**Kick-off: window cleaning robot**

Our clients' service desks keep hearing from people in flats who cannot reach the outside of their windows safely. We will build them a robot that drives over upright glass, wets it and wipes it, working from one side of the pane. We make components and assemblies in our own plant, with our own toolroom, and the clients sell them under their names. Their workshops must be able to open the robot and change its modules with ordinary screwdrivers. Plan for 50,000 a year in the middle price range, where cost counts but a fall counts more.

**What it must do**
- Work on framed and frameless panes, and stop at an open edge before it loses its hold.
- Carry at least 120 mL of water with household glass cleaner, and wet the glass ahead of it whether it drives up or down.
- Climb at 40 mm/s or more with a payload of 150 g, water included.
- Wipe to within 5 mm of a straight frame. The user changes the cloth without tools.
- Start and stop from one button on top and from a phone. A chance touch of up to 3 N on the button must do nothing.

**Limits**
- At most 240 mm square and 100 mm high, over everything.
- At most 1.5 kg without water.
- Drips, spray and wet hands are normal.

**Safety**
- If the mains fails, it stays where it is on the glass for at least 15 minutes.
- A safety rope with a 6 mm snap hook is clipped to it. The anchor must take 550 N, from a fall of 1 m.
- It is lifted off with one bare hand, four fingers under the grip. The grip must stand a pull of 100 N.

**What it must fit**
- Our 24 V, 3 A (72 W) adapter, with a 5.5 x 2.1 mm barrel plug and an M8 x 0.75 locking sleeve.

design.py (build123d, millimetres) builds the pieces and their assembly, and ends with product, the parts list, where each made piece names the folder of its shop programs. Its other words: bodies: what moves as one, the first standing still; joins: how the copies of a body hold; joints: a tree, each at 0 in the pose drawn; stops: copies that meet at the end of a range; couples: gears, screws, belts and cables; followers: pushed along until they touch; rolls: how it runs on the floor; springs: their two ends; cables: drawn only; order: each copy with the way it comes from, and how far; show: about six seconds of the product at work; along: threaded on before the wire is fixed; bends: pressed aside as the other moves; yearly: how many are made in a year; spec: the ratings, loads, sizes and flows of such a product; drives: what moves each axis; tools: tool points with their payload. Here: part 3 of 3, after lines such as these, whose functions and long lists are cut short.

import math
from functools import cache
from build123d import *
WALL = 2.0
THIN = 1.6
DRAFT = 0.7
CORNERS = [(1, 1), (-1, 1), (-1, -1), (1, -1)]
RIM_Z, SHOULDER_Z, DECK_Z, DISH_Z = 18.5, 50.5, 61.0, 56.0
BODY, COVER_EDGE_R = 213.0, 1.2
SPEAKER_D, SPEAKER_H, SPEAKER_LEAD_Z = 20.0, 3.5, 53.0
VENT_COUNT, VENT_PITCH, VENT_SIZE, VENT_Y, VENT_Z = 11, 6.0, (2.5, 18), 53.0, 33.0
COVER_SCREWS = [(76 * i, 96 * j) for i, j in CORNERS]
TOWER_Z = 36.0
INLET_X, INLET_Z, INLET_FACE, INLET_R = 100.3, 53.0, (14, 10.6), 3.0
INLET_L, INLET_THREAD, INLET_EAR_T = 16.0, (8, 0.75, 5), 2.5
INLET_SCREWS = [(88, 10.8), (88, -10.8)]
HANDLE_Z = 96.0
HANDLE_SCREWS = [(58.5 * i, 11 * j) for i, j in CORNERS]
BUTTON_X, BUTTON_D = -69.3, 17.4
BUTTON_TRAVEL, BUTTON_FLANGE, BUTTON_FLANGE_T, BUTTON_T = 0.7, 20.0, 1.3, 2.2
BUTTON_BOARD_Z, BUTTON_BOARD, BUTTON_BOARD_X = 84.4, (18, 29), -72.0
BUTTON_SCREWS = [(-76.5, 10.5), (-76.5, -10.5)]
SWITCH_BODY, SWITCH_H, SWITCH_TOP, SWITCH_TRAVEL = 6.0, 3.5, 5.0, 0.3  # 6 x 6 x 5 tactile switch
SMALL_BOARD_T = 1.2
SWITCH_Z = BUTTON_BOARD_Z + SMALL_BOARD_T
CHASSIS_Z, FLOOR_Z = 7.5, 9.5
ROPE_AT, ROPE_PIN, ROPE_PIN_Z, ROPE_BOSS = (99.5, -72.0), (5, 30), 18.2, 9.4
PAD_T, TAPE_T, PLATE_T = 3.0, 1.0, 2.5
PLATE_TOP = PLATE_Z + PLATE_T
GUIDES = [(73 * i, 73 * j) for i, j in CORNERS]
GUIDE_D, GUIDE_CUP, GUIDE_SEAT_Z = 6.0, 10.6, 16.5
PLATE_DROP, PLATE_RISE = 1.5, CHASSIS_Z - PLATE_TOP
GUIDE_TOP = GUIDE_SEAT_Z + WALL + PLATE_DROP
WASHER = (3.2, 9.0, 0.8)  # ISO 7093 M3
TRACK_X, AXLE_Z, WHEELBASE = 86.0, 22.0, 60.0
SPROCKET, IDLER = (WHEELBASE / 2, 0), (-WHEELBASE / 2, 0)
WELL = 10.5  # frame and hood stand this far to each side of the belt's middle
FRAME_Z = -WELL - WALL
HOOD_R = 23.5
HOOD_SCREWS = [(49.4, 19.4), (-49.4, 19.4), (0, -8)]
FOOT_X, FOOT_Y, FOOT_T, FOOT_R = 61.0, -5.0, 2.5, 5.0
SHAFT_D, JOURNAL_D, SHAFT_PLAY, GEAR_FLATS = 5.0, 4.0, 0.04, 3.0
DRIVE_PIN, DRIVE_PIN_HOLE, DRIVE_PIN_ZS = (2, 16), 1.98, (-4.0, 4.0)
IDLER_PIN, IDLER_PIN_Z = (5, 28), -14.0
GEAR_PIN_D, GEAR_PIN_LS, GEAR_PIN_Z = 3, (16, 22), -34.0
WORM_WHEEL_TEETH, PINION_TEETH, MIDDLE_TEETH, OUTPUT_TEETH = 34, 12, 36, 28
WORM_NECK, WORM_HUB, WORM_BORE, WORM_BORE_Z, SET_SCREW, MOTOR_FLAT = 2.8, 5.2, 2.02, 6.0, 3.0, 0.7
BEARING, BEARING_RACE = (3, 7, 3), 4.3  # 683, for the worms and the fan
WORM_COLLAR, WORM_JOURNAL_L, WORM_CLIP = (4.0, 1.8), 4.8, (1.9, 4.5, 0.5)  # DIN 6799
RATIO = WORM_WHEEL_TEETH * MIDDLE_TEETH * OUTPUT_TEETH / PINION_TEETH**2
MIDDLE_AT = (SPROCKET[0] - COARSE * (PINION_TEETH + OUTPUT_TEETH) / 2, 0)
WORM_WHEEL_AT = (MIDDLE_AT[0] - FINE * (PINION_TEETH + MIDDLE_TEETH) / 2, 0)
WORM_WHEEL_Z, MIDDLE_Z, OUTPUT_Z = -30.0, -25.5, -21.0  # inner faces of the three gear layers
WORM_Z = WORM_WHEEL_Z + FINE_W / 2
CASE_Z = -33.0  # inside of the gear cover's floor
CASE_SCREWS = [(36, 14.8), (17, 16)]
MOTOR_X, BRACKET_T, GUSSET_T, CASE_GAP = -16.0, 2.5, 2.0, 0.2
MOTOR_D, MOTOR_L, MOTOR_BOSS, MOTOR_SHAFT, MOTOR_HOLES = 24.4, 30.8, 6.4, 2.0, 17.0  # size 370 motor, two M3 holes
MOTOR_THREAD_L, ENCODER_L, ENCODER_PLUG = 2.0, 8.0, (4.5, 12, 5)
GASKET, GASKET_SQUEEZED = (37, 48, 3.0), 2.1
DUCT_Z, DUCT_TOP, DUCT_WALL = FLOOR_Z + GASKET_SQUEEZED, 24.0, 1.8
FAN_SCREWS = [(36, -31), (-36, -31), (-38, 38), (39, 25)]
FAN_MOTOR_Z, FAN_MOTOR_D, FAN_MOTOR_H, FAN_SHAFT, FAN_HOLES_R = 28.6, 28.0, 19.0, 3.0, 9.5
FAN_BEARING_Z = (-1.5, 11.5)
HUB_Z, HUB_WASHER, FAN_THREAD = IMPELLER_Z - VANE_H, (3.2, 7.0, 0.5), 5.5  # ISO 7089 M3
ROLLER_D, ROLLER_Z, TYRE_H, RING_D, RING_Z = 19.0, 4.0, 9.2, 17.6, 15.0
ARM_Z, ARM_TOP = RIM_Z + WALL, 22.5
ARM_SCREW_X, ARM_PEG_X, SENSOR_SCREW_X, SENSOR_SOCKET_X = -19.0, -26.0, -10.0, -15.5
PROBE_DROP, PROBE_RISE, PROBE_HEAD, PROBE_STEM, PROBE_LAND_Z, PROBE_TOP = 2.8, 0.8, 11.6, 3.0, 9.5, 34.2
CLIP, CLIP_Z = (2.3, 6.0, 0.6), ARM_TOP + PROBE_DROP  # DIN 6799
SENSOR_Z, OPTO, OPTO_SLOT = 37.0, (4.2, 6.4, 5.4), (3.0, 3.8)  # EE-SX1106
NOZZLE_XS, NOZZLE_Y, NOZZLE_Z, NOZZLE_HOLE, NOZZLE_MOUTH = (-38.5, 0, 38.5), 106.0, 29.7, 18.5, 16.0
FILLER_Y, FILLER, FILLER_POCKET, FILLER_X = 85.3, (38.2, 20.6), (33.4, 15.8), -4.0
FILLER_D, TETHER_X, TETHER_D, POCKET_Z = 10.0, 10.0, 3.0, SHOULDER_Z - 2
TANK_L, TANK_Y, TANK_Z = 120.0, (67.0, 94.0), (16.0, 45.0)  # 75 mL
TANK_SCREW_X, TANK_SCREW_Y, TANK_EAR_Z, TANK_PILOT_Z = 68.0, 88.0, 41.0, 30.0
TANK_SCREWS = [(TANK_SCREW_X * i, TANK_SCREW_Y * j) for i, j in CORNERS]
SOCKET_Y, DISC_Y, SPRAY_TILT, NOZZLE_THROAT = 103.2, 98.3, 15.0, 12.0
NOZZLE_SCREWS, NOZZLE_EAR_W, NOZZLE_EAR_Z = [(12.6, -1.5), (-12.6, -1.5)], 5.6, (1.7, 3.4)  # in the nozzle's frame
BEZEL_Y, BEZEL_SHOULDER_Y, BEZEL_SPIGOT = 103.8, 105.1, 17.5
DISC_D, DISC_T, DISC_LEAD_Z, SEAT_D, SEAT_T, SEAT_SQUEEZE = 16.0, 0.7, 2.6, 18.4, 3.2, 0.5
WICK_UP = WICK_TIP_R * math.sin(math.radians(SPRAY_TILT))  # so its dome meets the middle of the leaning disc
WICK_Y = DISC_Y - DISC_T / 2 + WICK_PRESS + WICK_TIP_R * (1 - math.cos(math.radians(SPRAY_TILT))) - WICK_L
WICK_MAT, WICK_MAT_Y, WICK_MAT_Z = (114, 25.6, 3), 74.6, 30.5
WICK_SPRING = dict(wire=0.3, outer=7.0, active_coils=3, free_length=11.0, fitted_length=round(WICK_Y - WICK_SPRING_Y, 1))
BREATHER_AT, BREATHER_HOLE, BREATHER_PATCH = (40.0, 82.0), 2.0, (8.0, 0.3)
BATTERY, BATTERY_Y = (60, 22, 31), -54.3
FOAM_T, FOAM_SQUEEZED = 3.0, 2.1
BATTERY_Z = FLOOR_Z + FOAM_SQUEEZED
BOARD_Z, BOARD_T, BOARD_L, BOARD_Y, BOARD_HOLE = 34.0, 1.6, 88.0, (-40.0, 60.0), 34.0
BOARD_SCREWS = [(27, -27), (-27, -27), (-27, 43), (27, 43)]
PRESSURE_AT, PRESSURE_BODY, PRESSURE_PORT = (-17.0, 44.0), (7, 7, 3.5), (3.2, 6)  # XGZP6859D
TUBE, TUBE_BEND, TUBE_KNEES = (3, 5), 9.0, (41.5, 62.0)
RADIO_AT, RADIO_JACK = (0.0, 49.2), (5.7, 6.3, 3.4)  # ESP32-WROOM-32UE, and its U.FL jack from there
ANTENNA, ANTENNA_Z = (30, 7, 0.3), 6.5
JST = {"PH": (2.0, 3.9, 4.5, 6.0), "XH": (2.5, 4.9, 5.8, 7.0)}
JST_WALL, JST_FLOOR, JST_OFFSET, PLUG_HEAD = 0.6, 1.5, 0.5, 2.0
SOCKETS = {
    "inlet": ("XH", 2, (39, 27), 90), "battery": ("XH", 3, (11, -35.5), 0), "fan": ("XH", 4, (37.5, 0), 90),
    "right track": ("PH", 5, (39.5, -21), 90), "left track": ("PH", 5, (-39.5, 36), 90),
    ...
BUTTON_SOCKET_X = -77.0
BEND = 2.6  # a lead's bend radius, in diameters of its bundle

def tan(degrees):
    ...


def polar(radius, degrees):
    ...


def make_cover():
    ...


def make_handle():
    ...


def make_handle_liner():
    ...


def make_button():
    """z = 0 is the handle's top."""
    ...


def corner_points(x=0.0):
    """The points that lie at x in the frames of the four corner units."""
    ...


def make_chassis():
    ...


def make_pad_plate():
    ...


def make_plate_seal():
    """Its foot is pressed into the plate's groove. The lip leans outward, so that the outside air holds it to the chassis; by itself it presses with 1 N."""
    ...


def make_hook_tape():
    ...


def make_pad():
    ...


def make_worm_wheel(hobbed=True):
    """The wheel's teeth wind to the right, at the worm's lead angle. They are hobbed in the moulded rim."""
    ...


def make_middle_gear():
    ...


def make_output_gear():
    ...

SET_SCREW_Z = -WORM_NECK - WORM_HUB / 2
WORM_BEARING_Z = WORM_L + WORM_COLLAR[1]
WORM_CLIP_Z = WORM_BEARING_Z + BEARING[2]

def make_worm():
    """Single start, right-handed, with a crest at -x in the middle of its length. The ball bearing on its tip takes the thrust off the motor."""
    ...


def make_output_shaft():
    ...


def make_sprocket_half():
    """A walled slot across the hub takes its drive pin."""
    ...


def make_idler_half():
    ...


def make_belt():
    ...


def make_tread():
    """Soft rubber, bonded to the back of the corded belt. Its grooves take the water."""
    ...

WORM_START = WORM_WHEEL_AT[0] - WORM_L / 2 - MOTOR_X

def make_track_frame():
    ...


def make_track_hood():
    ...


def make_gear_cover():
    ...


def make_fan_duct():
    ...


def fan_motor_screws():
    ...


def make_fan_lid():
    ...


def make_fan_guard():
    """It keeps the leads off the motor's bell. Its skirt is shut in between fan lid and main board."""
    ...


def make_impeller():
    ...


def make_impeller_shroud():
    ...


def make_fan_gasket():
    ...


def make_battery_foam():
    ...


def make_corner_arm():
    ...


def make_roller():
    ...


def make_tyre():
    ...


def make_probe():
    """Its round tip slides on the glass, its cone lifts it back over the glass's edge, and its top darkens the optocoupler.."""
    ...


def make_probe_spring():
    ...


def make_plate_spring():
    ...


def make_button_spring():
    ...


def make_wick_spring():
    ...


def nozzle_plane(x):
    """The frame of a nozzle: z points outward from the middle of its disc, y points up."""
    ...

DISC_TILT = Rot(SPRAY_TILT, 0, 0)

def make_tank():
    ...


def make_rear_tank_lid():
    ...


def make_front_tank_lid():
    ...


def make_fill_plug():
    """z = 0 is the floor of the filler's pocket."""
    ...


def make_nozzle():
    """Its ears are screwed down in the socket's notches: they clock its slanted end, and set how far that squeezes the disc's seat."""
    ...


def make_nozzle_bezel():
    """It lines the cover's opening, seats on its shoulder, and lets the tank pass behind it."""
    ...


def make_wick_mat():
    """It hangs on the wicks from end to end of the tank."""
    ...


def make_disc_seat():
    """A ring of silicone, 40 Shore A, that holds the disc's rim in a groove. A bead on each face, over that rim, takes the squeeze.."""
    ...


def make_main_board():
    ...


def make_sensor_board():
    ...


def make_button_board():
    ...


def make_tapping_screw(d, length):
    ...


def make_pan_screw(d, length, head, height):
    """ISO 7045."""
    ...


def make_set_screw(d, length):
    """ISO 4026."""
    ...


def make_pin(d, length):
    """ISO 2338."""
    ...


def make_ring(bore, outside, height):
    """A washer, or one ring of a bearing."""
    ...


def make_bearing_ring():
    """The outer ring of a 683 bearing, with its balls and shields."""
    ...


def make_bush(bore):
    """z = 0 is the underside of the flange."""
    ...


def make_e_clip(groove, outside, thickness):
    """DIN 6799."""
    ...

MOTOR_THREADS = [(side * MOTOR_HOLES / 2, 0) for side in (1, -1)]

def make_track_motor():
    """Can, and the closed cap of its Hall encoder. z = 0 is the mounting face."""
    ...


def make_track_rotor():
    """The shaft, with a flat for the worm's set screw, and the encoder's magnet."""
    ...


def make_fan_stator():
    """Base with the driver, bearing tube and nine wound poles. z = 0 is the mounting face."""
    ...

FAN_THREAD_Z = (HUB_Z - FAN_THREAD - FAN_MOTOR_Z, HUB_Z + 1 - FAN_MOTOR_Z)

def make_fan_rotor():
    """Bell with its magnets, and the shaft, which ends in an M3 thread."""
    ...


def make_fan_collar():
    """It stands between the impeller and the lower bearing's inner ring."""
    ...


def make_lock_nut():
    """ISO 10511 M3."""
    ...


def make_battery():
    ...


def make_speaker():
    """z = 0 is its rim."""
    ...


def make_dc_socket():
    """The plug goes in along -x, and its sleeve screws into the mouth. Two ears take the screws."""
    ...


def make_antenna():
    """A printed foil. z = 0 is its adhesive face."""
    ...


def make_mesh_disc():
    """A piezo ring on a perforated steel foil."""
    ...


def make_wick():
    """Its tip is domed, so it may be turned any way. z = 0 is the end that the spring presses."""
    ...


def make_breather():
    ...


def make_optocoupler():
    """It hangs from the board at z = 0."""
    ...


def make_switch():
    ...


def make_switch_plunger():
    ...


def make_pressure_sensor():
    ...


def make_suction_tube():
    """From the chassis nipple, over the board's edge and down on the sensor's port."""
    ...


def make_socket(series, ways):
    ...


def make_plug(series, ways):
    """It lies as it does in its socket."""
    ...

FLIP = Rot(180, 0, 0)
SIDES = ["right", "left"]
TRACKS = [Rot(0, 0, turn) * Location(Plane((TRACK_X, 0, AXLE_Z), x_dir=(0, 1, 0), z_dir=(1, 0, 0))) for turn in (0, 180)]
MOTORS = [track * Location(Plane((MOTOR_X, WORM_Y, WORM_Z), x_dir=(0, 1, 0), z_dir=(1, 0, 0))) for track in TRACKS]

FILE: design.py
UNITS = [Location((x, y, 0), (0, 0, 45 + 90 * k)) for k, (x, y) in enumerate(corner_points())]
TANKS = [Rot(0, 0, 0), Rot(0, 0, 180)]
NOZZLES = [tank * Location(nozzle_plane(x)) for tank in TANKS for x in NOZZLE_XS]
FAN_MOTOR = Pos(0, 0, FAN_MOTOR_Z)
SWITCH = Pos(BUTTON_X, 0, SWITCH_Z)
WICKS = [nozzle * Pos(0, WICK_UP, WICK_Y - DISC_Y) for nozzle in NOZZLES]
# The antenna lies on the left hood, 20 mm clear of water, motor and battery
ANTENNA_PLACE = TRACKS[1] * Pos(0, HOOD_R + THIN - (WELL + ANTENNA_Z) * tan(DRAFT), ANTENNA_Z) * Rot(DRAFT - 90, 0, 0)

# Every connector: its kind, its place and the board that it is soldered to
CONNECTORS = {
    **{name: (f"{series}{ways}", Location((*at, BOARD_Z + BOARD_T), (0, 0, angle)), "Main board-1") for name, (series, ways, at, angle) in SOCKETS.items()},
    "switch": ("PH4", Location((BUTTON_SOCKET_X, 0, BUTTON_BOARD_Z), (0, 0, 90)) * FLIP, "Button board-1"),
    **{f"sensor {k}": ("PH3S", unit * Location(Plane((SENSOR_SOCKET_X, 0, SENSOR_Z + SMALL_BOARD_T + JST["PH"][2] / 2 + JST_OFFSET), x_dir=(0, -1, 0), z_dir=(-1, 0, 0))), f"Sensor board-{k}")
       for k, unit in enumerate(UNITS, 1)},
}


def connectors(make, *kinds):
    return [place * make(kind[:2], int(kind[2])) for kind, place, _ in CONNECTORS.values() if kind in kinds]


if __name__ == "__main__":
    short_screw, screw, long_screw, small_screw = (make_tapping_screw(*size) for size in ((2.9, 8), (2.9, 9.5), (2.9, 13), (2.2, 6.5)))
    bore, _, width = BEARING
    assembly = Compound(children=[
        Location() * make_chassis(),  # Chassis-1
        Pos(*ROPE_AT, ROPE_PIN_Z) * make_pin(*ROPE_PIN),  # Rope pin-1
        Location() * make_plate_seal(),  # Plate seal-1
        Location() * make_pad_plate(),  # Pad plate-1
        Pos(0, 0, PAD_T) * make_hook_tape(),  # Hook tape-1
        Location() * make_pad(),  # Pad-1
        *[Pos(*at, PLATE_TOP) * make_plate_spring() for at in GUIDES],  # Plate spring
        *[Pos(*at, GUIDE_TOP) * make_ring(*WASHER) for at in GUIDES],  # Guide washer
        *[Pos(*at, GUIDE_TOP + WASHER[2]) * short_screw for at in GUIDES],  # Guide screw

        *[track * make_track_frame() for track in TRACKS],  # Track frame
        *[track * make_track_hood() for track in TRACKS],  # Track hood
        *[track * make_gear_cover() for track in TRACKS],  # Gear cover
        *[track * make_belt() for track in TRACKS],  # Belt
        *[track * make_tread() for track in TRACKS],  # Tread
        *[track * Pos(*SPROCKET) * Rot(0, turn, 0) * make_sprocket_half() for track in TRACKS for turn in (180, 0)],  # Sprocket half
        *[track * Pos(*IDLER) * Rot(0, turn, 0) * make_idler_half() for track in TRACKS for turn in (180, 0)],  # Idler half
        *[track * Pos(*IDLER, IDLER_PIN_Z) * make_pin(*IDLER_PIN) for track in TRACKS],  # Idler pin
        *[track * Pos(*SPROCKET) * make_output_shaft() for track in TRACKS],  # Output shaft
        *[track * Location((SPROCKET[0] - DRIVE_PIN[1] / 2, 0, z), (0, 90, 0)) * make_pin(*DRIVE_PIN) for track in TRACKS for z in DRIVE_PIN_ZS],  # Drive pin
        *[track * Pos(*SPROCKET, -WELL) * make_bush(SHAFT_D) for track in TRACKS],  # Inner bush
        *[track * Pos(*SPROCKET, WELL) * FLIP * make_bush(JOURNAL_D) for track in TRACKS],  # Outer bush
        *[track * Pos(*SPROCKET, OUTPUT_Z) * make_output_gear() for track in TRACKS],  # Output gear
        *[track * Pos(*MIDDLE_AT, MIDDLE_Z) * make_middle_gear() for track in TRACKS],  # Middle gear
        *[track * Pos(*WORM_WHEEL_AT, WORM_WHEEL_Z) * make_worm_wheel() for track in TRACKS],  # Worm wheel
        *[track * Pos(*WORM_WHEEL_AT, GEAR_PIN_Z) * make_pin(GEAR_PIN_D, GEAR_PIN_LS[0]) for track in TRACKS],  # Worm wheel pin
        *[track * Pos(*MIDDLE_AT, GEAR_PIN_Z) * make_pin(GEAR_PIN_D, GEAR_PIN_LS[1]) for track in TRACKS],  # Middle gear pin
        *[motor * make_track_motor() for motor in MOTORS],  # Track motor
        *[motor * make_track_rotor() for motor in MOTORS],  # Track rotor
        *[motor * Pos(0, 0, WORM_START) * make_worm() for motor in MOTORS],  # Worm
        *[motor * Pos(0, 0, WORM_START + WORM_BEARING_Z) * make_bearing_ring() for motor in MOTORS],  # Worm bearing outer ring
        *[motor * Pos(0, 0, WORM_START + WORM_BEARING_Z) * make_ring(bore, BEARING_RACE, width) for motor in MOTORS],  # Worm bearing inner ring
        *[motor * Pos(0, 0, WORM_START + WORM_CLIP_Z) * Rot(0, 0, 180) * make_e_clip(*WORM_CLIP) for motor in MOTORS],  # Worm clip
        *[motor * Location((MOTOR_FLAT + 3, 0, WORM_START + SET_SCREW_Z), (0, 90, 0)) * make_set_screw(SET_SCREW, 3) for motor in MOTORS],  # Set screw
        *[motor * Pos(*at, BRACKET_T) * make_pan_screw(3, 4, 5.6, 2.4) for motor in MOTORS for at in MOTOR_THREADS],  # Motor screw
        *[track * Pos(*at, FRAME_Z) * FLIP * screw for track in TRACKS for at in HOOD_SCREWS],  # Hood screw
        *[track * Pos(*at, CASE_Z - THIN) * FLIP * screw for track in TRACKS for at in CASE_SCREWS],  # Gear cover screw
        *[Pos(TRACK_X * i, FOOT_X * j, AXLE_Z + FOOT_Y + FOOT_T) * screw for i in (1, -1) for j in (1, -1)],  # Foot screw

        Pos(0, 0, FLOOR_Z - (GASKET[2] - GASKET_SQUEEZED) / 2) * make_fan_gasket(),  # Fan gasket-1
        Location() * make_fan_duct(),  # Fan duct-1
        Location() * make_fan_lid(),  # Fan lid-1
        Location() * make_impeller(),  # Impeller-1
        Location() * make_impeller_shroud(),  # Impeller shroud-1
        FAN_MOTOR * make_fan_stator(),  # Fan stator-1
        FAN_MOTOR * make_fan_rotor(),  # Fan rotor-1
        *[FAN_MOTOR * Pos(0, 0, z) * make_bearing_ring() for z in FAN_BEARING_Z],  # Fan bearing outer ring
        *[FAN_MOTOR * Pos(0, 0, z) * make_ring(bore, BEARING_RACE, width) for z in FAN_BEARING_Z],  # Fan bearing inner ring
        FAN_MOTOR * Pos(0, 0, FAN_BEARING_Z[0] + width) * make_ring(bore + 0.06, BEARING_RACE, FAN_BEARING_Z[1] - FAN_BEARING_Z[0] - width),  # Fan spacer-1
        FAN_MOTOR * make_fan_collar(),  # Fan collar-1
        Pos(0, 0, HUB_Z) * FLIP * make_ring(*HUB_WASHER),  # Impeller washer-1
        Pos(0, 0, HUB_Z - HUB_WASHER[2]) * FLIP * make_lock_nut(),  # Impeller nut-1
        *[Pos(*at, FAN_MOTOR_Z - WALL) * FLIP * make_pan_screw(2.5, 5, 5, 2.1) for at in fan_motor_screws()],  # Fan motor screw
        *[Pos(*at, DUCT_TOP + WALL) * long_screw for at in FAN_SCREWS],  # Fan screw
        Location() * make_fan_guard(),  # Fan guard-1

        *[unit * make_corner_arm() for unit in UNITS],  # Corner arm
        *[unit * make_roller() for unit in UNITS],  # Roller
        *[unit * make_tyre() for unit in UNITS],  # Tyre
        *[unit * make_probe() for unit in UNITS],  # Probe
        *[unit * Pos(0, 0, PROBE_LAND_Z) * make_probe_spring() for unit in UNITS],  # Probe spring
        *[unit * Pos(0, 0, CLIP_Z) * Rot(0, 0, 180) * make_e_clip(*CLIP) for unit in UNITS],  # Probe clip
        *[unit * Pos(ARM_SCREW_X, 0, ARM_Z) * screw for unit in UNITS],  # Arm screw
        *[unit * Pos(0, 0, SENSOR_Z) * make_sensor_board() for unit in UNITS],  # Sensor board
        *[unit * Pos(0, 0, SENSOR_Z) * make_optocoupler() for unit in UNITS],  # Optocoupler
        *[unit * Pos(SENSOR_SCREW_X, 0, SENSOR_Z + SMALL_BOARD_T) * small_screw for unit in UNITS],  # Sensor screw

        Pos(0, BATTERY_Y, BATTERY_Z) * make_battery(),  # Battery-1
        *[Pos(0, BATTERY_Y, z - (FOAM_T - FOAM_SQUEEZED) / 2) * make_battery_foam() for z in (FLOOR_Z, BATTERY_Z + BATTERY[2])],  # Battery foam
        Pos(0, 0, BOARD_Z) * make_main_board(),  # Main board-1
        *[Pos(*at, BOARD_Z + BOARD_T) * screw for at in BOARD_SCREWS],  # Board screw
        Pos(*PRESSURE_AT, BOARD_Z + BOARD_T) * make_pressure_sensor(),  # Pressure sensor-1
        Location() * make_suction_tube(),  # Suction tube-1
        ANTENNA_PLACE * make_antenna(),  # Antenna-1
        *connectors(make_socket, "XH2"),  # Socket XH2
        *connectors(make_socket, "XH3"),  # Socket XH3
        *connectors(make_socket, "XH4"),  # Socket XH4
        *connectors(make_socket, "PH2"),  # Socket PH2
        *connectors(make_socket, "PH3"),  # Socket PH3
        *connectors(make_socket, "PH3S"),  # Socket PH3S
        *connectors(make_socket, "PH4"),  # Socket PH4
        *connectors(make_socket, "PH5"),  # Socket PH5
        *connectors(make_socket, "PH6"),  # Socket PH6
        *connectors(make_plug, "XH2"),  # Plug XH2
        *connectors(make_plug, "XH3"),  # Plug XH3
        *connectors(make_plug, "XH4"),  # Plug XH4
        *connectors(make_plug, "PH2"),  # Plug PH2
        *connectors(make_plug, "PH3", "PH3S"),  # Plug PH3
        *connectors(make_plug, "PH4"),  # Plug PH4
        *connectors(make_plug, "PH5"),  # Plug PH5
        *connectors(make_plug, "PH6"),  # Plug PH6

        Location() * make_cover(),  # Cover-1
        Location() * make_handle(),  # Handle-1
        Location() * make_handle_liner(),  # Handle liner-1
        *[Pos(*at, DECK_Z - WALL) * FLIP * long_screw for at in HANDLE_SCREWS],  # Handle screw
        Pos(BUTTON_X, 0, HANDLE_Z) * make_button(),  # Button-1
        Pos(0, 0, BUTTON_BOARD_Z) * make_button_board(),  # Button board-1
        SWITCH * make_switch(),  # Switch-1
        SWITCH * make_switch_plunger(),  # Switch plunger-1
        SWITCH * Pos(0, 0, SWITCH_H) * make_button_spring(),  # Button spring-1
        *[Pos(*at, BUTTON_BOARD_Z) * FLIP * small_screw for at in BUTTON_SCREWS],  # Button screw
        Pos(0, 0, DISH_Z - WALL) * make_speaker(),  # Speaker-1
        Pos(INLET_X, 0, INLET_Z) * make_dc_socket(),  # DC socket-1
        *[Pos(*at, INLET_Z - INLET_EAR_T) * FLIP * short_screw for at in INLET_SCREWS],  # Socket screw

        *[tank * make_tank() for tank in TANKS],  # Tank
        Location() * make_rear_tank_lid(),  # Rear tank lid-1
        Location() * make_front_tank_lid(),  # Front tank lid-1
        *[Pos(*at, TANK_EAR_Z) * screw for at in TANK_SCREWS],  # Tank screw
        *[Pos(0, side * FILLER_Y, POCKET_Z) * make_fill_plug() for side in (1, -1)],  # Fill plug
        *[Pos(BREATHER_AT[0], side * BREATHER_AT[1], TANK_Z[1] + THIN) * make_breather() for side in (1, -1)],  # Breather
        *[tank * Location(nozzle_plane(0)) * Pos(0, 0, WICK_MAT_Y - DISC_Y) * make_wick_mat() for tank in TANKS],  # Wick mat
        *[place * make_wick() for place in WICKS],  # Wick
        *[place * FLIP * make_wick_spring() for place in WICKS],  # Wick spring
        *[place * DISC_TILT * make_disc_seat() for place in NOZZLES],  # Disc seat
        *[place * DISC_TILT * make_mesh_disc() for place in NOZZLES],  # Mesh disc
        *[place * make_nozzle() for place in NOZZLES],  # Nozzle
        *[place * Pos(*at, NOZZLE_EAR_Z[1]) * small_screw for place in NOZZLES for at in NOZZLE_SCREWS],  # Nozzle screw
        *[place * Pos(0, 0, BEZEL_Y - DISC_Y) * make_nozzle_bezel() for place in NOZZLES],  # Nozzle bezel
        *[Pos(*at, TOWER_Z - WALL) * FLIP * screw for at in COVER_SCREWS],  # Cover screw
    ])


# ---------------------------------------------------------------- product

UP, DOWN = [0, 0, 1], [0, 0, -1]
WHITE, DARK, BLACK, IVORY = "#e8eded plastic", "#4a4b4d plastic", "#1d1d1f plastic", "#eeeae0 plastic"


def point(place, x=0.0, y=0.0, z=0.0):
    return [round(v, 3) for v in (place * Pos(x, y, z)).position]


def way(place, x=0, y=0, z=0):
    return [round(a - b, 3) for a, b in zip(point(place, x, y, z), point(place))]


def copies(name, count, start=1):
    return [f"{name}-{k}" for k in range(start, start + count)]


def share(name, each, k):
    """The copies that belong to the k-th module."""
    return copies(name, each, each * (k - 1) + 1)


def connector(name):
    """The copies of its socket and its plug."""
    kinds = [kind for kind, *_ in CONNECTORS.values()][:list(CONNECTORS).index(name) + 1]
    return f"Socket {kinds[-1]}-{kinds.count(kinds[-1])}", f"Plug {kinds[-1][:3]}-{sum(kind[:3] == kinds[-1][:3] for kind in kinds)}"


def made(name, material, finish, **more):
    return {name: {"folder": name.lower().replace(" ", "_"), "material": material, "finish": finish, **more}}


def bought(names, kind, **more):
    return {name: {"bought": kind, **more} for name in names.split(", ")}


def tapped(d, pitch, depth, places):
    return [{"male": False, "d": d, "pitch": pitch, "from": [x, y, 0], "to": [x, y, depth]} for x, y in places]


def put(names, side=None, travel=20, **more):
    step = {"put": [names] if isinstance(names, str) else names, **more}
    return {**step, "from": side, "travel": travel} if side else step


def hinge(name, at, axis):
    return {"name": name, "type": "hinge", "on": "frame", "moves": name, "at": at, "axis": axis}


def slide(name, at, low, high, **more):
    return {"name": name, "type": "slide", "on": "frame", "moves": name, "at": at, "axis": UP, "range": [low, high], **more}


def track_steps(k, track):
    out, inward, ahead = way(track, z=1), way(track, z=-1), way(track, x=1)
    (inner_sprocket, outer_sprocket), (inner_idler, outer_idler) = share("Sprocket half", 2, k), share("Idler half", 2, k)
    return [
        {"group": f"worm {k}", "steps": [put(f"Worm-{k}"), put([f"Worm bearing {ring} ring-{k}" for ring in ("outer", "inner")], ahead, 6), put(f"Worm clip-{k}", UP, 6)]},
        {"group": f"motor {k}", "steps": [put([f"Track motor-{k}", f"Track rotor-{k}"]), put(f"@worm {k}", ahead, 18), put(f"Set screw-{k}", UP, 5)]},
        {"group": f"hood {k}", "steps": [put(f"Track hood-{k}"), put(f"Outer bush-{k}", inward, 26)]},
        {"group": f"belt {k}", "steps": [put(f"Belt-{k}"), put(f"Tread-{k}", out, 16)]},
        {"group": f"shaft {k}", "steps": [put(f"Output shaft-{k}"), put(share("Drive pin", 2, k), ahead, 12), put(inner_sprocket, inward, 23)]},
        {"group": f"track {k}", "steps": [
            put(f"Track frame-{k}"), put([f"Inner bush-{k}", f"Idler pin-{k}"], out, 8), put(f"@shaft {k}", out, 38),
            put(inner_idler, out, 26), put(f"@belt {k}", out, 25), put([outer_sprocket, outer_idler], out, 17),
            put(f"@hood {k}", out, 28), put(share("Hood screw", 3, k), inward, 32),
            put(f"@motor {k}", inward, 22), put(share("Motor screw", 2, k), ahead, 6),
            put([f"Worm wheel pin-{k}", f"Middle gear pin-{k}"], inward, 25), put(f"Output gear-{k}", inward, 22), put(f"Middle gear-{k}", inward, 22), put(f"Worm wheel-{k}", inward, 16),
            # worm and gears are packed with synthetic grease before the cover goes on
            put(f"Gear cover-{k}", inward, 30), put(share("Gear cover screw", 2, k), inward, 12)]},
    ]


def corner_steps(k, unit):
    socket, plug = connector(f"sensor {k}")
    return [
        {"group": f"roller {k}", "steps": [put(f"Roller-{k}"), put(f"Tyre-{k}", DOWN, 11)]},
        {"group": f"sensor {k}", "steps": [put(f"Sensor board-{k}"), put(f"Optocoupler-{k}", DOWN, 6), put(socket, UP, 6), put(plug, way(unit, x=-1), 14)]},
        {"group": f"corner {k}", "steps": [put(f"Corner arm-{k}"), put(f"@roller {k}", DOWN, 13), put(f"Probe spring-{k}", DOWN, 19),
                                           put(f"Probe-{k}", DOWN, 33), put(f"Probe clip-{k}", way(unit, x=1), 10)]},
    ]


def tank_steps(k, end):
    out, three = way(TANKS[k - 1], y=1), range(3 * k - 2, 3 * k + 1)
    return [
        *[{"group": f"atomiser {n}", "steps": [put(f"Disc seat-{n}"), put(f"Mesh disc-{n}", way(NOZZLES[n - 1] * DISC_TILT, z=1), 4)]} for n in three],
        {"group": f"tank {k}", "steps": [
            put(f"Tank-{k}"), put(share("Wick spring", 3, k), UP, 18), put(f"Wick mat-{k}", UP, 28), put(share("Wick", 3, k), out, 31), put(f"{end} tank lid-1", UP, 12), put(f"Breather-{k}", UP, 5),
            *[put(f"@atomiser {n}", out, 10) for n in three], put(share("Nozzle", 3, k), out, 8), put(share("Nozzle screw", 6, k), out, 9)]},
    ]


def lead(d, colours, *corners):
    """A round bundle of wires, each d across, in straight runs between corners and bent round each of them."""
    corners, colours = [Vector(*corner) for corner in corners], colours.split()
    spread = d / 2 / math.sin(math.pi / len(colours)) if colours[1:] else 0
    runs = [(end - start).normalized() for start, end in zip(corners, corners[1:])]
    side = runs[0].cross(runs[1]).normalized()
    stations = [(corners[0], runs[0], side)]
    for corner, before, after in zip(corners[1:], runs, runs[1:]):
        angle = before.get_angle(after)
        reach = BEND * (2 * spread + d) * tan(angle / 2)
        stations.append((corner - before * reach, before, side))
        side = side.rotate(Axis((0, 0, 0), before.cross(after)), angle)
        stations.append((corner + after * reach, after, side))
    stations.append((corners[-1], runs[-1], side))

    def wire(across, up):
        return [["frame", [round(v, 3) for v in at + side * across + run.cross(side) * up], [round(v, 4) for v in run]] for at, run, side in stations]

    return [{"d": d, "finish": f"{colour} rubber", "through": wire(*polar(spread, 360 * k / len(colours)))} for k, colour in enumerate(colours)]


def plug_end(name, along=0.0, out=0.0):
    """Where the wires leave a plug."""
    kind, place, _ = CONNECTORS[name]
    return point(place, along, -JST_OFFSET, JST[kind[:2]][3] + PLUG_HEAD + out)


def down_to(name, z, along=0.0):
    """The last two corners of a lead that comes down on a plug of the main board."""
    x, y, top = plug_end(name, along)
    return (x, y, z), (x, y, top)


def track_lead(side, motor):
    x, y, z = point(motor, MOTOR_D / 2, 0, -MOTOR_L - ENCODER_L / 2)
    return lead(1.0, "red black orange yellow blue", (x, y, z), (x, y, 55.5), *down_to(f"{side} track", 55.5))


def corner_lead(k, i, j):
    return lead(0.9, "red yellow black", plug_end(f"sensor {k}"), plug_end(f"sensor {k}", out=27), (49 * i, 58 * j, 50), *down_to(f"corner {k}", 50))


def disc_lead(k):
    """Out of the top of its socket, up the tank's face, over the lid beside the filler, and down on its plug."""
    (side, turn), n = [("rear", 1), ("front", -1)][k // 3], k % 3
    start, z = point(NOZZLES[k], 0, DISC_D / 2, DISC_LEAD_Z), TANK_Z[1] + THIN + 0.9
    x, y = start[0] + turn * (-4, 25, -4)[n], start[1]
    above, end = down_to(f"{side} spray", z + 1.5, turn * 2 * JST["PH"][0] * (n - 1))
    lane = turn * (70 + 1.5 * n)
    sideways = [(start[0], y, 43.5), (x, y, 43.5)] if n == 1 else []
    x = x if sideways else start[0]
    return lead(0.6, "red black", start, *sideways, (x, y, z), (x, lane, z), (above[0], lane - turn * 6, z), above, end)


def antenna_lead():
    x, y, z = (a + b for a, b in zip((*RADIO_AT, BOARD_Z + BOARD_T), RADIO_JACK))
    end = point(ANTENNA_PLACE, 3 - ANTENNA[0] / 2, 0, ANTENNA[2])
    return lead(1.1, "grey", (x, y, z), (x, y, 47), (-8, 24, 49), (-60, 24, 51.5), (*end[:2], 52), end)


tracks = list(zip((1, 2), SIDES, TRACKS, MOTORS))
units = list(enumerate(UNITS, 1))
FAN_KIT = "brushless outrunner fan motor 2808, 50 W, 1700 rpm a volt, with built-in driver for 10 to 26 V that holds a set speed up to 23000 rpm on 2 A at most, and speed pulse"
TRACK_MOTOR = "DC motor 370, 12 V 0.45 A, 5600 rpm, 4.5 mN m, with Hall encoder"

product = {
    "name": "Window cleaning robot",
    "yearly": 50000,
    "pieces": {
        # Foam, felt and silicone are drawn at their free size, sunk into what squeezes them
        **made("Cover", "ABS", WHITE), **made("Handle", "ABS", WHITE), **made("Handle liner", "ABS", WHITE), **made("Button", "PC", "#cfcdd0 paint"),
        **made("Chassis", "ABS", DARK), **made("Pad plate", "ABS", "#77787a plastic"), **made("Plate seal", "silicone", "black rubber"),
        **made("Hook tape", "fabric", "black fabric"), **made("Pad", "fabric", "#b9bbbd fabric"),
        **made("Track frame", "ABS", BLACK), **made("Track hood", "ABS", BLACK), **made("Gear cover", "ABS", BLACK), **made("Tread", "rubber CR", "#38383a rubber"),
        **made("Sprocket half", "acetal (POM)", IVORY), **made("Idler half", "acetal (POM)", IVORY), **made("Output shaft", "stainless steel 303", "stainless steel"),
        **made("Output gear", "sintered steel", "steel"), **made("Middle gear", "PA6", "#d9cfae plastic"), **made("Worm wheel", "acetal (POM)", IVORY), **made("Worm", "brass C360", "brass"),
        **made("Fan duct", "ABS", BLACK), **made("Fan lid", "ABS", BLACK), **made("Fan guard", "ABS", BLACK),
        **made("Impeller", "PA6-GF30", "#8d8f92 plastic"), **made("Impeller shroud", "PA6-GF30", "#8d8f92 plastic"),
        **made("Fan gasket", "foam", "black foam"), **made("Battery foam", "foam", "black foam"),
        **made("Corner arm", "acetal (POM)", BLACK), **made("Roller", "PA6", BLACK), **made("Tyre", "TPE", "#48484a rubber"), **made("Probe", "PA6", BLACK),
        **made("Probe spring", "stainless steel 304", "stainless steel"), **made("Plate spring", "stainless steel 304", "stainless steel"), **made("Button spring", "stainless steel 304", "stainless steel"),
        **made("Tank", "ABS", BLACK), **made("Rear tank lid", "ABS", "#2c2c2e plastic"), **made("Front tank lid", "ABS", "#2c2c2e plastic"),
        **made("Fill plug", "silicone", "#262628 rubber"), **made("Nozzle", "ABS", BLACK), **made("Nozzle bezel", "ABS", "#7c7d7f plastic"),
        **made("Disc seat", "silicone", "black rubber"), **made("Wick mat", "felt", "white felt"), **made("Wick spring", "stainless steel 304", "stainless steel"),
        **made("Main board", "FR4", "green"), **made("Sensor board", "FR4", "green"), **made("Button board", "FR4", "green"),
        **bought("Track motor", TRACK_MOTOR, material="steel", finish="zinc steel", grams=56, threads=tapped(3, 0.5, -MOTOR_THREAD_L, MOTOR_THREADS)),
        **bought("Track rotor", TRACK_MOTOR, material="steel", finish="steel", grams=3),
        **bought("Fan stator", FAN_KIT, material="steel", finish="copper", grams=38, threads=tapped(2.5, 0.45, 4, fan_motor_screws())),
        **bought("Fan rotor", FAN_KIT, material="steel", finish="steel", grams=24,
                 threads=[{"male": True, "d": FAN_SHAFT, "pitch": 0.5, "from": [0, 0, FAN_THREAD_Z[0]], "to": [0, 0, FAN_THREAD_Z[1]]}]),
        **bought("Fan spacer, Fan collar", FAN_KIT, material="brass", finish="brass", grams=0.6),
        **bought("Impeller washer", "ISO7089 M3"), **bought("Impeller nut", "ISO10511 M3"),
        **bought("Belt", "timing belt T5 x 240 x 15, neoprene with glass cords", material="rubber CR", finish="black rubber", grams=8),
        **bought("Fan bearing outer ring, Fan bearing inner ring, Worm bearing outer ring, Worm bearing inner ring", "BEARING 683"),
        **bought("Inner bush", "flanged sintered bronze bush 5 x 8 x 4", material="sintered bronze", finish="bronze", grams=1.2),
        **bought("Outer bush", "flanged sintered bronze bush 4 x 7 x 4", material="sintered bronze", finish="bronze", grams=1.0),
        **bought("Battery", "lithium-ion pack 4S 14.8 V 650 mAh, 5 C, with balancing protection board and thermistor", finish="#2f62b5 plastic", grams=72),
        **bought("Speaker", "speaker 20 mm, 8 ohm 0.5 W", finish=BLACK, grams=2.5),
        **bought("DC socket", "screw-lock DC socket 5.5 x 2.1, 24 V 5 A, with two ears and moulded-in lead", finish=BLACK, grams=4,
                 threads=[{"male": False, "d": INLET_THREAD[0], "pitch": INLET_THREAD[1], "from": [0, 0, 0], "to": [-INLET_THREAD[2], 0, 0]}]),
        **bought("Antenna", "self-adhesive foil antenna 2.4 GHz, with coaxial lead and U.FL plug", finish=BLACK, grams=0.3),
        **bought("Mesh disc", "piezo mesh atomiser disc 16 mm, 110 kHz 1.5 W", material="stainless steel 316", finish="blackened steel", grams=0.6),
        **bought("Wick", "polyester fibre wick 8 x 24 mm with a domed tip", material="felt", finish="white felt", grams=0.3),
        **bought("Breather", "self-adhesive membrane vent patch 8 mm, polyester-backed", finish="white plastic", grams=0.02),
        **bought("Pressure sensor", "pressure sensor XGZP6859D, 0 to -10 kPa, 3.3 V", finish=BLACK, grams=0.4),
        **bought("Suction tube", "silicone tube 3 x 5", material="silicone", finish="#e4e6e2 rubber", grams=1.1, tube=TUBE[1]),
        **bought("Optocoupler", "slotted optocoupler EE-SX1106", finish=BLACK, grams=0.3),
        **bought("Switch, Switch plunger", "tactile switch 6 x 6 x 5, 1.6 N", finish=BLACK, grams=0.15),
        **{f"Socket {series}{ways}": {"bought": f"JST {series} socket, {ways} pins, top entry", "finish": IVORY, "grams": ways / 10} for series, ways, *_ in SOCKETS.values()},
        **{f"Plug {series}{ways}": {"bought": f"JST {series} plug, {ways} pins, crimped", "finish": IVORY, "grams": ways / 10} for series, ways, *_ in SOCKETS.values()},
        **bought("Socket PH3S", "JST PH socket, 3 pins, side entry", finish=IVORY, grams=0.3),
        **bought("Guide washer", "washer ISO 7093 M3", material="stainless steel 304", finish="stainless steel", grams=0.35),
        **bought("Rope pin", "stainless pin ISO 2338 5 x 30, cold-drawn to a proof stress of at least 500 MPa", material="stainless steel 304", finish="stainless steel", grams=4.6), **bought("Drive pin", "ISO2338 2x16"),
        **bought("Idler pin", "ISO2338 5x28"), **bought("Worm wheel pin", "ISO2338 3x16"), **bought("Middle gear pin", "ISO2338 3x22"),
        **bought("Probe clip", "DIN6799 2.3"), **bought("Worm clip", "DIN6799 1.9"),
        # the metric screws are set with thread-locker
        **bought("Set screw", "ISO4026 M3x3"), **bought("Motor screw", "ISO7045 M3x4"), **bought("Fan motor screw", "ISO7045 M2.5x5"),
        **bought("Guide screw, Socket screw", "TAPPING 2.9x8"), **bought("Fan screw, Handle screw", "TAPPING 2.9x13"), **bought("Sensor screw, Button screw, Nozzle screw", "TAPPING 2.2x6.5"),
        **bought("Hood screw, Gear cover screw, Foot screw, Arm screw, Board screw, Tank screw, Cover screw", "TAPPING 2.9x9.5"),
    },
    "bodies": {
        "frame": ["Chassis-1"],
        **{f"{side} {name}": parts for k, side, *_ in tracks for name, parts in {
            "sprocket": [f"Output shaft-{k}", f"Output gear-{k}", *share("Drive pin", 2, k), *share("Sprocket half", 2, k)], "idler": share("Idler half", 2, k),
            "middle gear": [f"Middle gear-{k}"], "worm wheel": [f"Worm wheel-{k}"],
            "rotor": [f"Track rotor-{k}", f"Worm-{k}", f"Set screw-{k}", f"Worm bearing inner ring-{k}", f"Worm clip-{k}"]}.items()},
        "impeller": ["Fan rotor-1", "Impeller-1", "Impeller shroud-1", *copies("Fan bearing inner ring", 2), "Fan spacer-1", "Fan collar-1", "Impeller washer-1", "Impeller nut-1"],
        "pad plate": ["Pad plate-1", "Plate seal-1", "Hook tape-1", "Pad-1", *copies("Guide washer", 4), *copies("Guide screw", 4)],
        **{f"roller {k}": [f"Roller-{k}", f"Tyre-{k}"] for k, _ in units},
        **{f"probe {k}": [f"Probe-{k}", f"Probe clip-{k}"] for k, _ in units},
        "button": ["Button-1"], "switch": ["Switch plunger-1"],
    },
    "joins": [
        ["Plate seal-1", "Pad plate-1", "press"], ["Hook tape-1", "Pad plate-1", "glue"],
        ["Pad-1", "Hook tape-1", "linked"],  # hook and loop: the pad is pressed on, and peeled off to be washed
        *[[f"Tread-{k}", f"Belt-{k}", "glue"] for k in (1, 2)],
        # the pins are shut in between blind seats, and the bushes' flanges between their walls and the sprocket
        *[[part, f"Track frame-{k}", "press"] for k in (1, 2) for part in (f"Inner bush-{k}", f"Idler pin-{k}", f"Worm wheel pin-{k}", f"Middle gear pin-{k}")],
        *[[f"Outer bush-{k}", f"Track hood-{k}", "press"] for k in (1, 2)], *[[pin, f"Output shaft-{k}", "press"] for k in (1, 2) for pin in share("Drive pin", 2, k)],
        *[[f"Worm bearing inner ring-{k}", f"Worm-{k}", "press"] for k in (1, 2)], *[[f"Worm clip-{k}", f"Worm-{k}", "snap"] for k in (1, 2)],
        ["Impeller shroud-1", "Impeller-1", "weld"], ["Impeller-1", "Fan rotor-1", "press"],
        *[[f"Fan bearing {ring} ring-{k}", seat, "press"] for k in (1, 2) for ring, seat in (("outer", "Fan stator-1"), ("inner", "Fan rotor-1"))],
        *[[f"Tyre-{k}", f"Roller-{k}", "overmould"] for k, _ in units], *[[f"Roller-{k}", f"Corner arm-{k}", "snap"] for k, _ in units], *[[f"Probe clip-{k}", f"Probe-{k}", "snap"] for k, _ in units],
        *[[f"Optocoupler-{k}", f"Sensor board-{k}", "solder"] for k, _ in units], ["Switch-1", "Button board-1", "solder"],
        *[join for name, (*_, board) in CONNECTORS.items() for join in ([connector(name)[0], board, "solder"], [*connector(name)[::-1], "press"])],
        ["Pressure sensor-1", "Main board-1", "solder"], ["Suction tube-1", "Pressure sensor-1", "press"], ["Suction tube-1", "Chassis-1", "press"],
        ["Battery foam-1", "Chassis-1", "glue"], ["Battery foam-2", "Battery-1", "glue"], ["Antenna-1", "Track hood-2", "glue"],
        ["Speaker-1", "Cover-1", "glue"], ["Rear tank lid-1", "Tank-1", "weld"], ["Front tank lid-1", "Tank-2", "weld"],
        ["Fill plug-1", "Rear tank lid-1", "press"], ["Fill plug-2", "Front tank lid-1", "press"],  # pulled by hand for filling, they swing on their barbed tethers
        ["Breather-1", "Rear tank lid-1", "glue"], ["Breather-2", "Front tank lid-1", "glue"],
        *[[wick, f"Wick mat-{k}", "press"] for k in (1, 2) for wick in share("Wick", 3, k)],
        *[[bezel, "Cover-1", "glue"] for bezel in copies("Nozzle bezel", 6)],
    ],
    "joints": [
        *[hinge(f"{side} {name}", point(track, *at, z), [1, 0, 0]) for _, side, track, _ in tracks for name, at, z in (
            ("sprocket", SPROCKET, 0), ("idler", IDLER, 0), ("middle gear", MIDDLE_AT, MIDDLE_Z), ("worm wheel", WORM_WHEEL_AT, WORM_Z))],
        *[hinge(f"{side} rotor", point(motor), [0, 1, 0]) for _, side, _, motor in tracks],
        hinge("impeller", point(FAN_MOTOR), DOWN),
        slide("pad plate", [0, 0, PLATE_TOP], -PLATE_DROP, PLATE_RISE, lifted=True),
        *[hinge(f"roller {k}", point(unit, z=ROLLER_Z + TYRE_H / 2), UP) for k, unit in units],
        *[slide(f"probe {k}", point(unit, z=PROBE_LAND_Z), -PROBE_DROP, PROBE_RISE, lifted=True) for k, unit in units],
        slide("button", [BUTTON_X, 0, HANDLE_Z], -BUTTON_TRAVEL, 0), slide("switch", point(SWITCH, z=SWITCH_TOP), -SWITCH_TRAVEL, 0),
    ],
    "stops": [
        {"joint": "pad plate", "at": -PLATE_DROP, "between": ["Guide washer-1", "Chassis-1"]},
        {"joint": "pad plate", "at": PLATE_RISE, "between": ["Pad plate-1", "Chassis-1"]},
        *[{"joint": f"probe {k}", "at": at, "between": [f"{part}-{k}", f"Corner arm-{k}"]} for k, _ in units for at, part in ((-PROBE_DROP, "Probe clip"), (PROBE_RISE, "Probe"))],
        {"joint": "button", "at": 0, "between": ["Button-1", "Handle-1"]},
        {"joint": "button", "at": -BUTTON_TRAVEL, "between": ["Button-1", "Switch plunger-1"]},
        {"joint": "switch", "at": -SWITCH_TRAVEL, "between": ["Switch plunger-1", "Switch-1"]},
    ],
    "followers": [{"joint": "switch", "between": ["Switch plunger-1", "Button-1"], "toward": 1}],  # at rest the button stands 0.4 clear of it
    "bends": [["Plate seal-1", "Chassis-1"]],
    "couples": [couple for k, side, *_ in tracks for couple in (
        # one belt lies on both halves of each wheel
        *[{"follows": f"{side} idler", "drive": f"{side} sprocket", "between": list(halves), "belt": f"Belt-{k}"} for halves in zip(share("Idler half", 2, k), share("Sprocket half", 2, k))],
        {"follows": f"{side} middle gear", "drive": f"{side} sprocket", "ratio": -OUTPUT_TEETH / PINION_TEETH, "between": [f"Middle gear-{k}", f"Output gear-{k}"]},
        {"follows": f"{side} worm wheel", "drive": f"{side} middle gear", "ratio": -MIDDLE_TEETH / PINION_TEETH, "between": [f"Worm wheel-{k}", f"Middle gear-{k}"]},
        {"follows": f"{side} rotor", "drive": f"{side} worm wheel", "ratio": WORM_WHEEL_TEETH, "between": [f"Worm-{k}", f"Worm wheel-{k}"]})],
    "springs": [
        *[{"copy": f"Plate spring-{k}", "from": ["pad plate", [*at, PLATE_TOP]], "to": ["frame", [*at, GUIDE_SEAT_Z]]} for k, at in enumerate(GUIDES, 1)],
        *[{"copy": f"Probe spring-{k}", "from": [f"probe {k}", point(unit, z=PROBE_LAND_Z)], "to": ["frame", point(unit, z=ARM_TOP - WALL)]} for k, unit in units],
        {"copy": "Button spring-1", "from": ["frame", point(SWITCH, z=SWITCH_H)], "to": ["button", [BUTTON_X, 0, HANDLE_Z - BUTTON_T]]},
        *[{"copy": f"Wick spring-{k}", "from": ["frame", point(wick)], "to": ["frame", point(wick, z=-WICK_SPRING["fitted_length"])]} for k, wick in enumerate(WICKS, 1)],
    ],
    # 4.5 mN m x 238 x 37% at the sprocket; the drivers' current limit sets the peak. The worm locks itself. The fan has its peak only as it runs up.
    "drives": [
        *[{"joint": f"{side} sprocket", "by": [f"Track motor-{k}", f"Track rotor-{k}"], "rated": 0.39, "peak": 0.85, "speed": 5600 * 6 / RATIO} for k, side, *_ in tracks],
        {"joint": "impeller", "by": ["Fan stator-1", "Fan rotor-1"], "rated": 0.016, "peak": 0.03, "speed": 23000 * 6},
    ],
    "tools": [{"on": "Chassis-1", "at": [0, 0, NOZZLE_Z], "payload_kg": 0.15}],  # the water of both tanks, taken at their common centre
    #   5 kPa act on 216 cm2 of glass, under window and pad. The seal takes 200 cm2 of them to the chassis: less springs and lip, 88 N press the tracks and 15 N the pad.
    #   Climbing takes 14 N of weight and 10 N of drag at a friction of 0.6. The drives give 35 N, and the treads need a friction of 0.27.
    "rolls": {"along": [0, 1, 0], "wheels": [[f"{side} sprocket", *share("Sprocket half", 2, k)] for k, side, *_ in tracks]},
    # Rails
    #   24 V, 3 A: from the adapter through the DC socket, the inlet lead and a 4 A fuse. Climbing and spraying take 2.6 A; both tracks at their limit, with the spray stopped, 3 A.
    #   VSYS, 24 V or 14.8 V, 3 A: from that rail or, through the battery lead, from the pack, by a diode each. The pack is switched in only while the fan is driven.
    #   3.3 V, 1 A: from VSYS by the step-down converter.
    #   Charger: an LT3652HV on 24 V, only while the fan is off; 0.23 A up to 16.7 V, ending at a tenth of that current. The controller reads the pack's voltage, and won't start below 16 V.
    # Loads and inputs
    #   Fan motor: VSYS, 2 A, to its built-in driver, with PWM and speed pulse; fan lead. It is wound for the pack, and its driver chops 24 V down.
    #     When the mains fails, tracks and spray stop and it is set to 18000 rpm, which needs 11 V: 3 kPa, 49 N on the tracks, 25 W in all, for 20 minutes.
    #   Track motors: a DRV8870 each on VSYS, pulsed to 12 V and limited to 0.92 A. Their Hall encoders: 3.3 V and a controller input; track leads.
    #     An amplifier on each shunt gives 0.6 V in a climb and 1.3 V when the tread slips against a frame.
    #   Mesh discs: one 110 kHz driver on VSYS, 0.2 A, for the three of each tank; disc leads.
    #   Optocouplers: 3.3 V, 21 mA and a controller input each; corner leads. Off the glass all four must see light, or the robot won't start.
    #   Button, which starts all drives, and on glass stops tracks and spray at a press but the fan only after 2 s, and its lamp: a controller input and output; button lead, with a return for each, and four-way plugs that fit no other socket.
    #   Speaker: PAM8302 on 3.3 V; speaker lead. Antenna: its coaxial lead. Gyro and suction sensor: on the main board, the latter at the end of the silicone tube.
    # The exhaust passes the boards, which are coated. Only the leads of inlet, button and speaker hang on the cover: their loops let it stand on edge beside the chassis.
    "cables": [
        *lead(1.6, "red black", (INLET_X - INLET_L, 0, INLET_Z), (74, 0, INLET_Z), (74, -40, INLET_Z), (56.5, -40, 51.5), (56.5, 46, 51.5), (39.5, 46, 55.5), *down_to("inlet", 55.5)),
        *lead(1.5, "red white black", (BATTERY[0] / 2, -50, 36), (41, -50, 36), (41, -50, 55), *down_to("battery", 55)),
        *lead(1.2, "red black blue yellow", (FAN_MOTOR_D / 2, 0, FAN_MOTOR_Z + 2), (23, 0, FAN_MOTOR_Z + 2), (23, 0, 52.4), *down_to("fan", 52.4)),
        *[wire for _, side, _, motor in tracks for wire in track_lead(side, motor)],
        *[wire for k, corner in enumerate(CORNERS, 1) for wire in corner_lead(k, *corner)],
        *[wire for k in range(len(NOZZLES)) for wire in disc_lead(k)],
        *antenna_lead(),
        *lead(0.9, "white green black black", plug_end("switch"), plug_end("switch", out=22), (BUTTON_SOCKET_X, -46, 54), (-64, -46, 54), (-64, 16, 54), (-50, 16, 54), (-50, plug_end("button")[1], 54), *down_to("button", 54)),
        *lead(0.8, "red black", (-SPEAKER_D / 2, 0, SPEAKER_LEAD_Z), (-22, 0, SPEAKER_LEAD_Z), (-22, 30, 52.5), (-31, 30, 52.5), (-31, -44, 52.5), (-50, -44, 52.5), (-50, -16, 52.5), *down_to("speaker", 52.5)),
    ],
    # The fan motor comes ready built, and the tyre is moulded in place. The built fan is spun, and balanced to G 6.3 on its shroud's rim.
    # A plug goes in with the lead and the unit that it hangs on
    "order": [
        *[step for k, _, track, _ in tracks for step in track_steps(k, track)],
        {"group": "impeller", "steps": [put("Impeller-1"), put("Impeller shroud-1", DOWN, 6)]},
        {"group": "fan", "steps": [
            put("Fan stator-1"), put(["Fan bearing outer ring-1", "Fan bearing inner ring-1"], DOWN, 5), put("Fan spacer-1", UP, 15),
            put(["Fan bearing outer ring-2", "Fan bearing inner ring-2"], UP, 5), put("Fan rotor-1", UP, 36), put("Fan collar-1", DOWN),
            put("Fan lid-1", DOWN, 26), put(copies("Fan motor screw", 3), DOWN, 12), put("@impeller", DOWN, 15), put("Impeller washer-1", DOWN, 7), put("Impeller nut-1", DOWN, 7)]},
        *[step for k, unit in units for step in corner_steps(k, unit)],
        {"group": "switch board", "steps": [put("Button board-1"), put(["Switch-1", "Switch plunger-1"], UP, 6), *[put(part, DOWN, 8) for part in connector("switch")]]},
        {"group": "main board", "steps": [put("Main board-1"), put(["Pressure sensor-1", *(connector(name)[0] for name in SOCKETS)], UP, 8)]},
        {"group": "handle", "steps": [put("Handle-1"), put("Button-1", DOWN, 37), put("Button spring-1", DOWN, 34), put("@switch board", DOWN, 32), put(copies("Button screw", 2), DOWN, 32), put("Handle liner-1", DOWN, 30)]},
        *tank_steps(1, "Rear"), *tank_steps(2, "Front"),
        {"group": "top", "steps": [
            put("Cover-1"), put("@handle", UP, 8), put(copies("Handle screw", 4), DOWN, 56), put("Speaker-1", DOWN, 38),
            put("DC socket-1", path=[[-12, 0, 0], [0, 0, -42]]), put(copies("Socket screw", 2), DOWN, 42),
            *[put(share("Nozzle bezel", 3, k), way(tank, y=1), 5) for k, tank in enumerate(TANKS, 1)]]},
        {"group": "plate", "steps": [put("Pad plate-1"), put("Plate seal-1", UP, 16)]},
        put("Chassis-1"), put(copies("Plate spring", 4), DOWN, 12), put("@plate", DOWN, 15),
        put(copies("Guide washer", 4), UP), put(copies("Guide screw", 4), UP, 25),
        put("@track 1", UP, 32), put("@track 2", UP, 32), put(copies("Foot screw", 4), UP, 40),
        put("Fan gasket-1", UP, 42), put("Fan duct-1", UP, 42), put("@fan", UP, 40), put(copies("Fan screw", 4), UP, 38), put("Fan guard-1", UP, 25),
        *[put(f"@corner {k}", UP, 40) for k, _ in units], put(copies("Arm screw", 4), UP, 38),
        *[put(f"@sensor {k}", UP) for k, _ in units], put(copies("Sensor screw", 4), UP),
        put("Battery foam-1", UP, 42), put("Battery-1", UP, 40), put("Battery foam-2", UP), put("@main board", UP), put(copies("Board screw", 4), UP, 25),
        put("Suction tube-1", UP, 40), put("Antenna-1", UP, 12), put("@tank 1", UP, 42), put("@tank 2", UP, 42), put(copies("Tank screw", 4), UP, 25),
        put([connector(name)[1] for name in SOCKETS], UP, 15), put("Rope pin-1", UP, 32),
        put("@top", UP, 40), put(copies("Cover screw", 4), DOWN, 45),
        put(copies("Fill plug", 2), UP, 8), put("Hook tape-1", DOWN, 6), put("Pad-1", DOWN, 6),
    ],
    "show": [
        {"move": {"button": -BUTTON_TRAVEL}, "seconds": 0.3},
        {"move": {"button": 0, "impeller": 1440}, "seconds": 0.7},
        {"move": {"roll": 160, "impeller": 6480}, "seconds": 2.6, "steady": True},
        {"move": {"roll": 0, "impeller": 11520, **{f"roller {k}": 720 for k, _ in units}}, "seconds": 2.6, "steady": True},
    ],
    "spec": {"size": [215, 215, 96], "grams": 1300, "volts": 24, "watts": 72,
             # pulling it off the glass by the handle, and a fall of 1 m into the rope
             "loads": [{"on": "Handle-1", "newtons": 100, "way": UP, "at": [0, 0, HANDLE_Z]}, {"on": "Rope pin-1", "newtons": 550, "way": [1, 0, 0]}],
             "flows": [{"of": "air", "in": [0, 0, PAD_T], "out": [BODY / 2 - WALL, VENT_Y + 2 * VENT_PITCH, VENT_Z], "bore": VENT_SIZE[0] - 0.5}]},
}
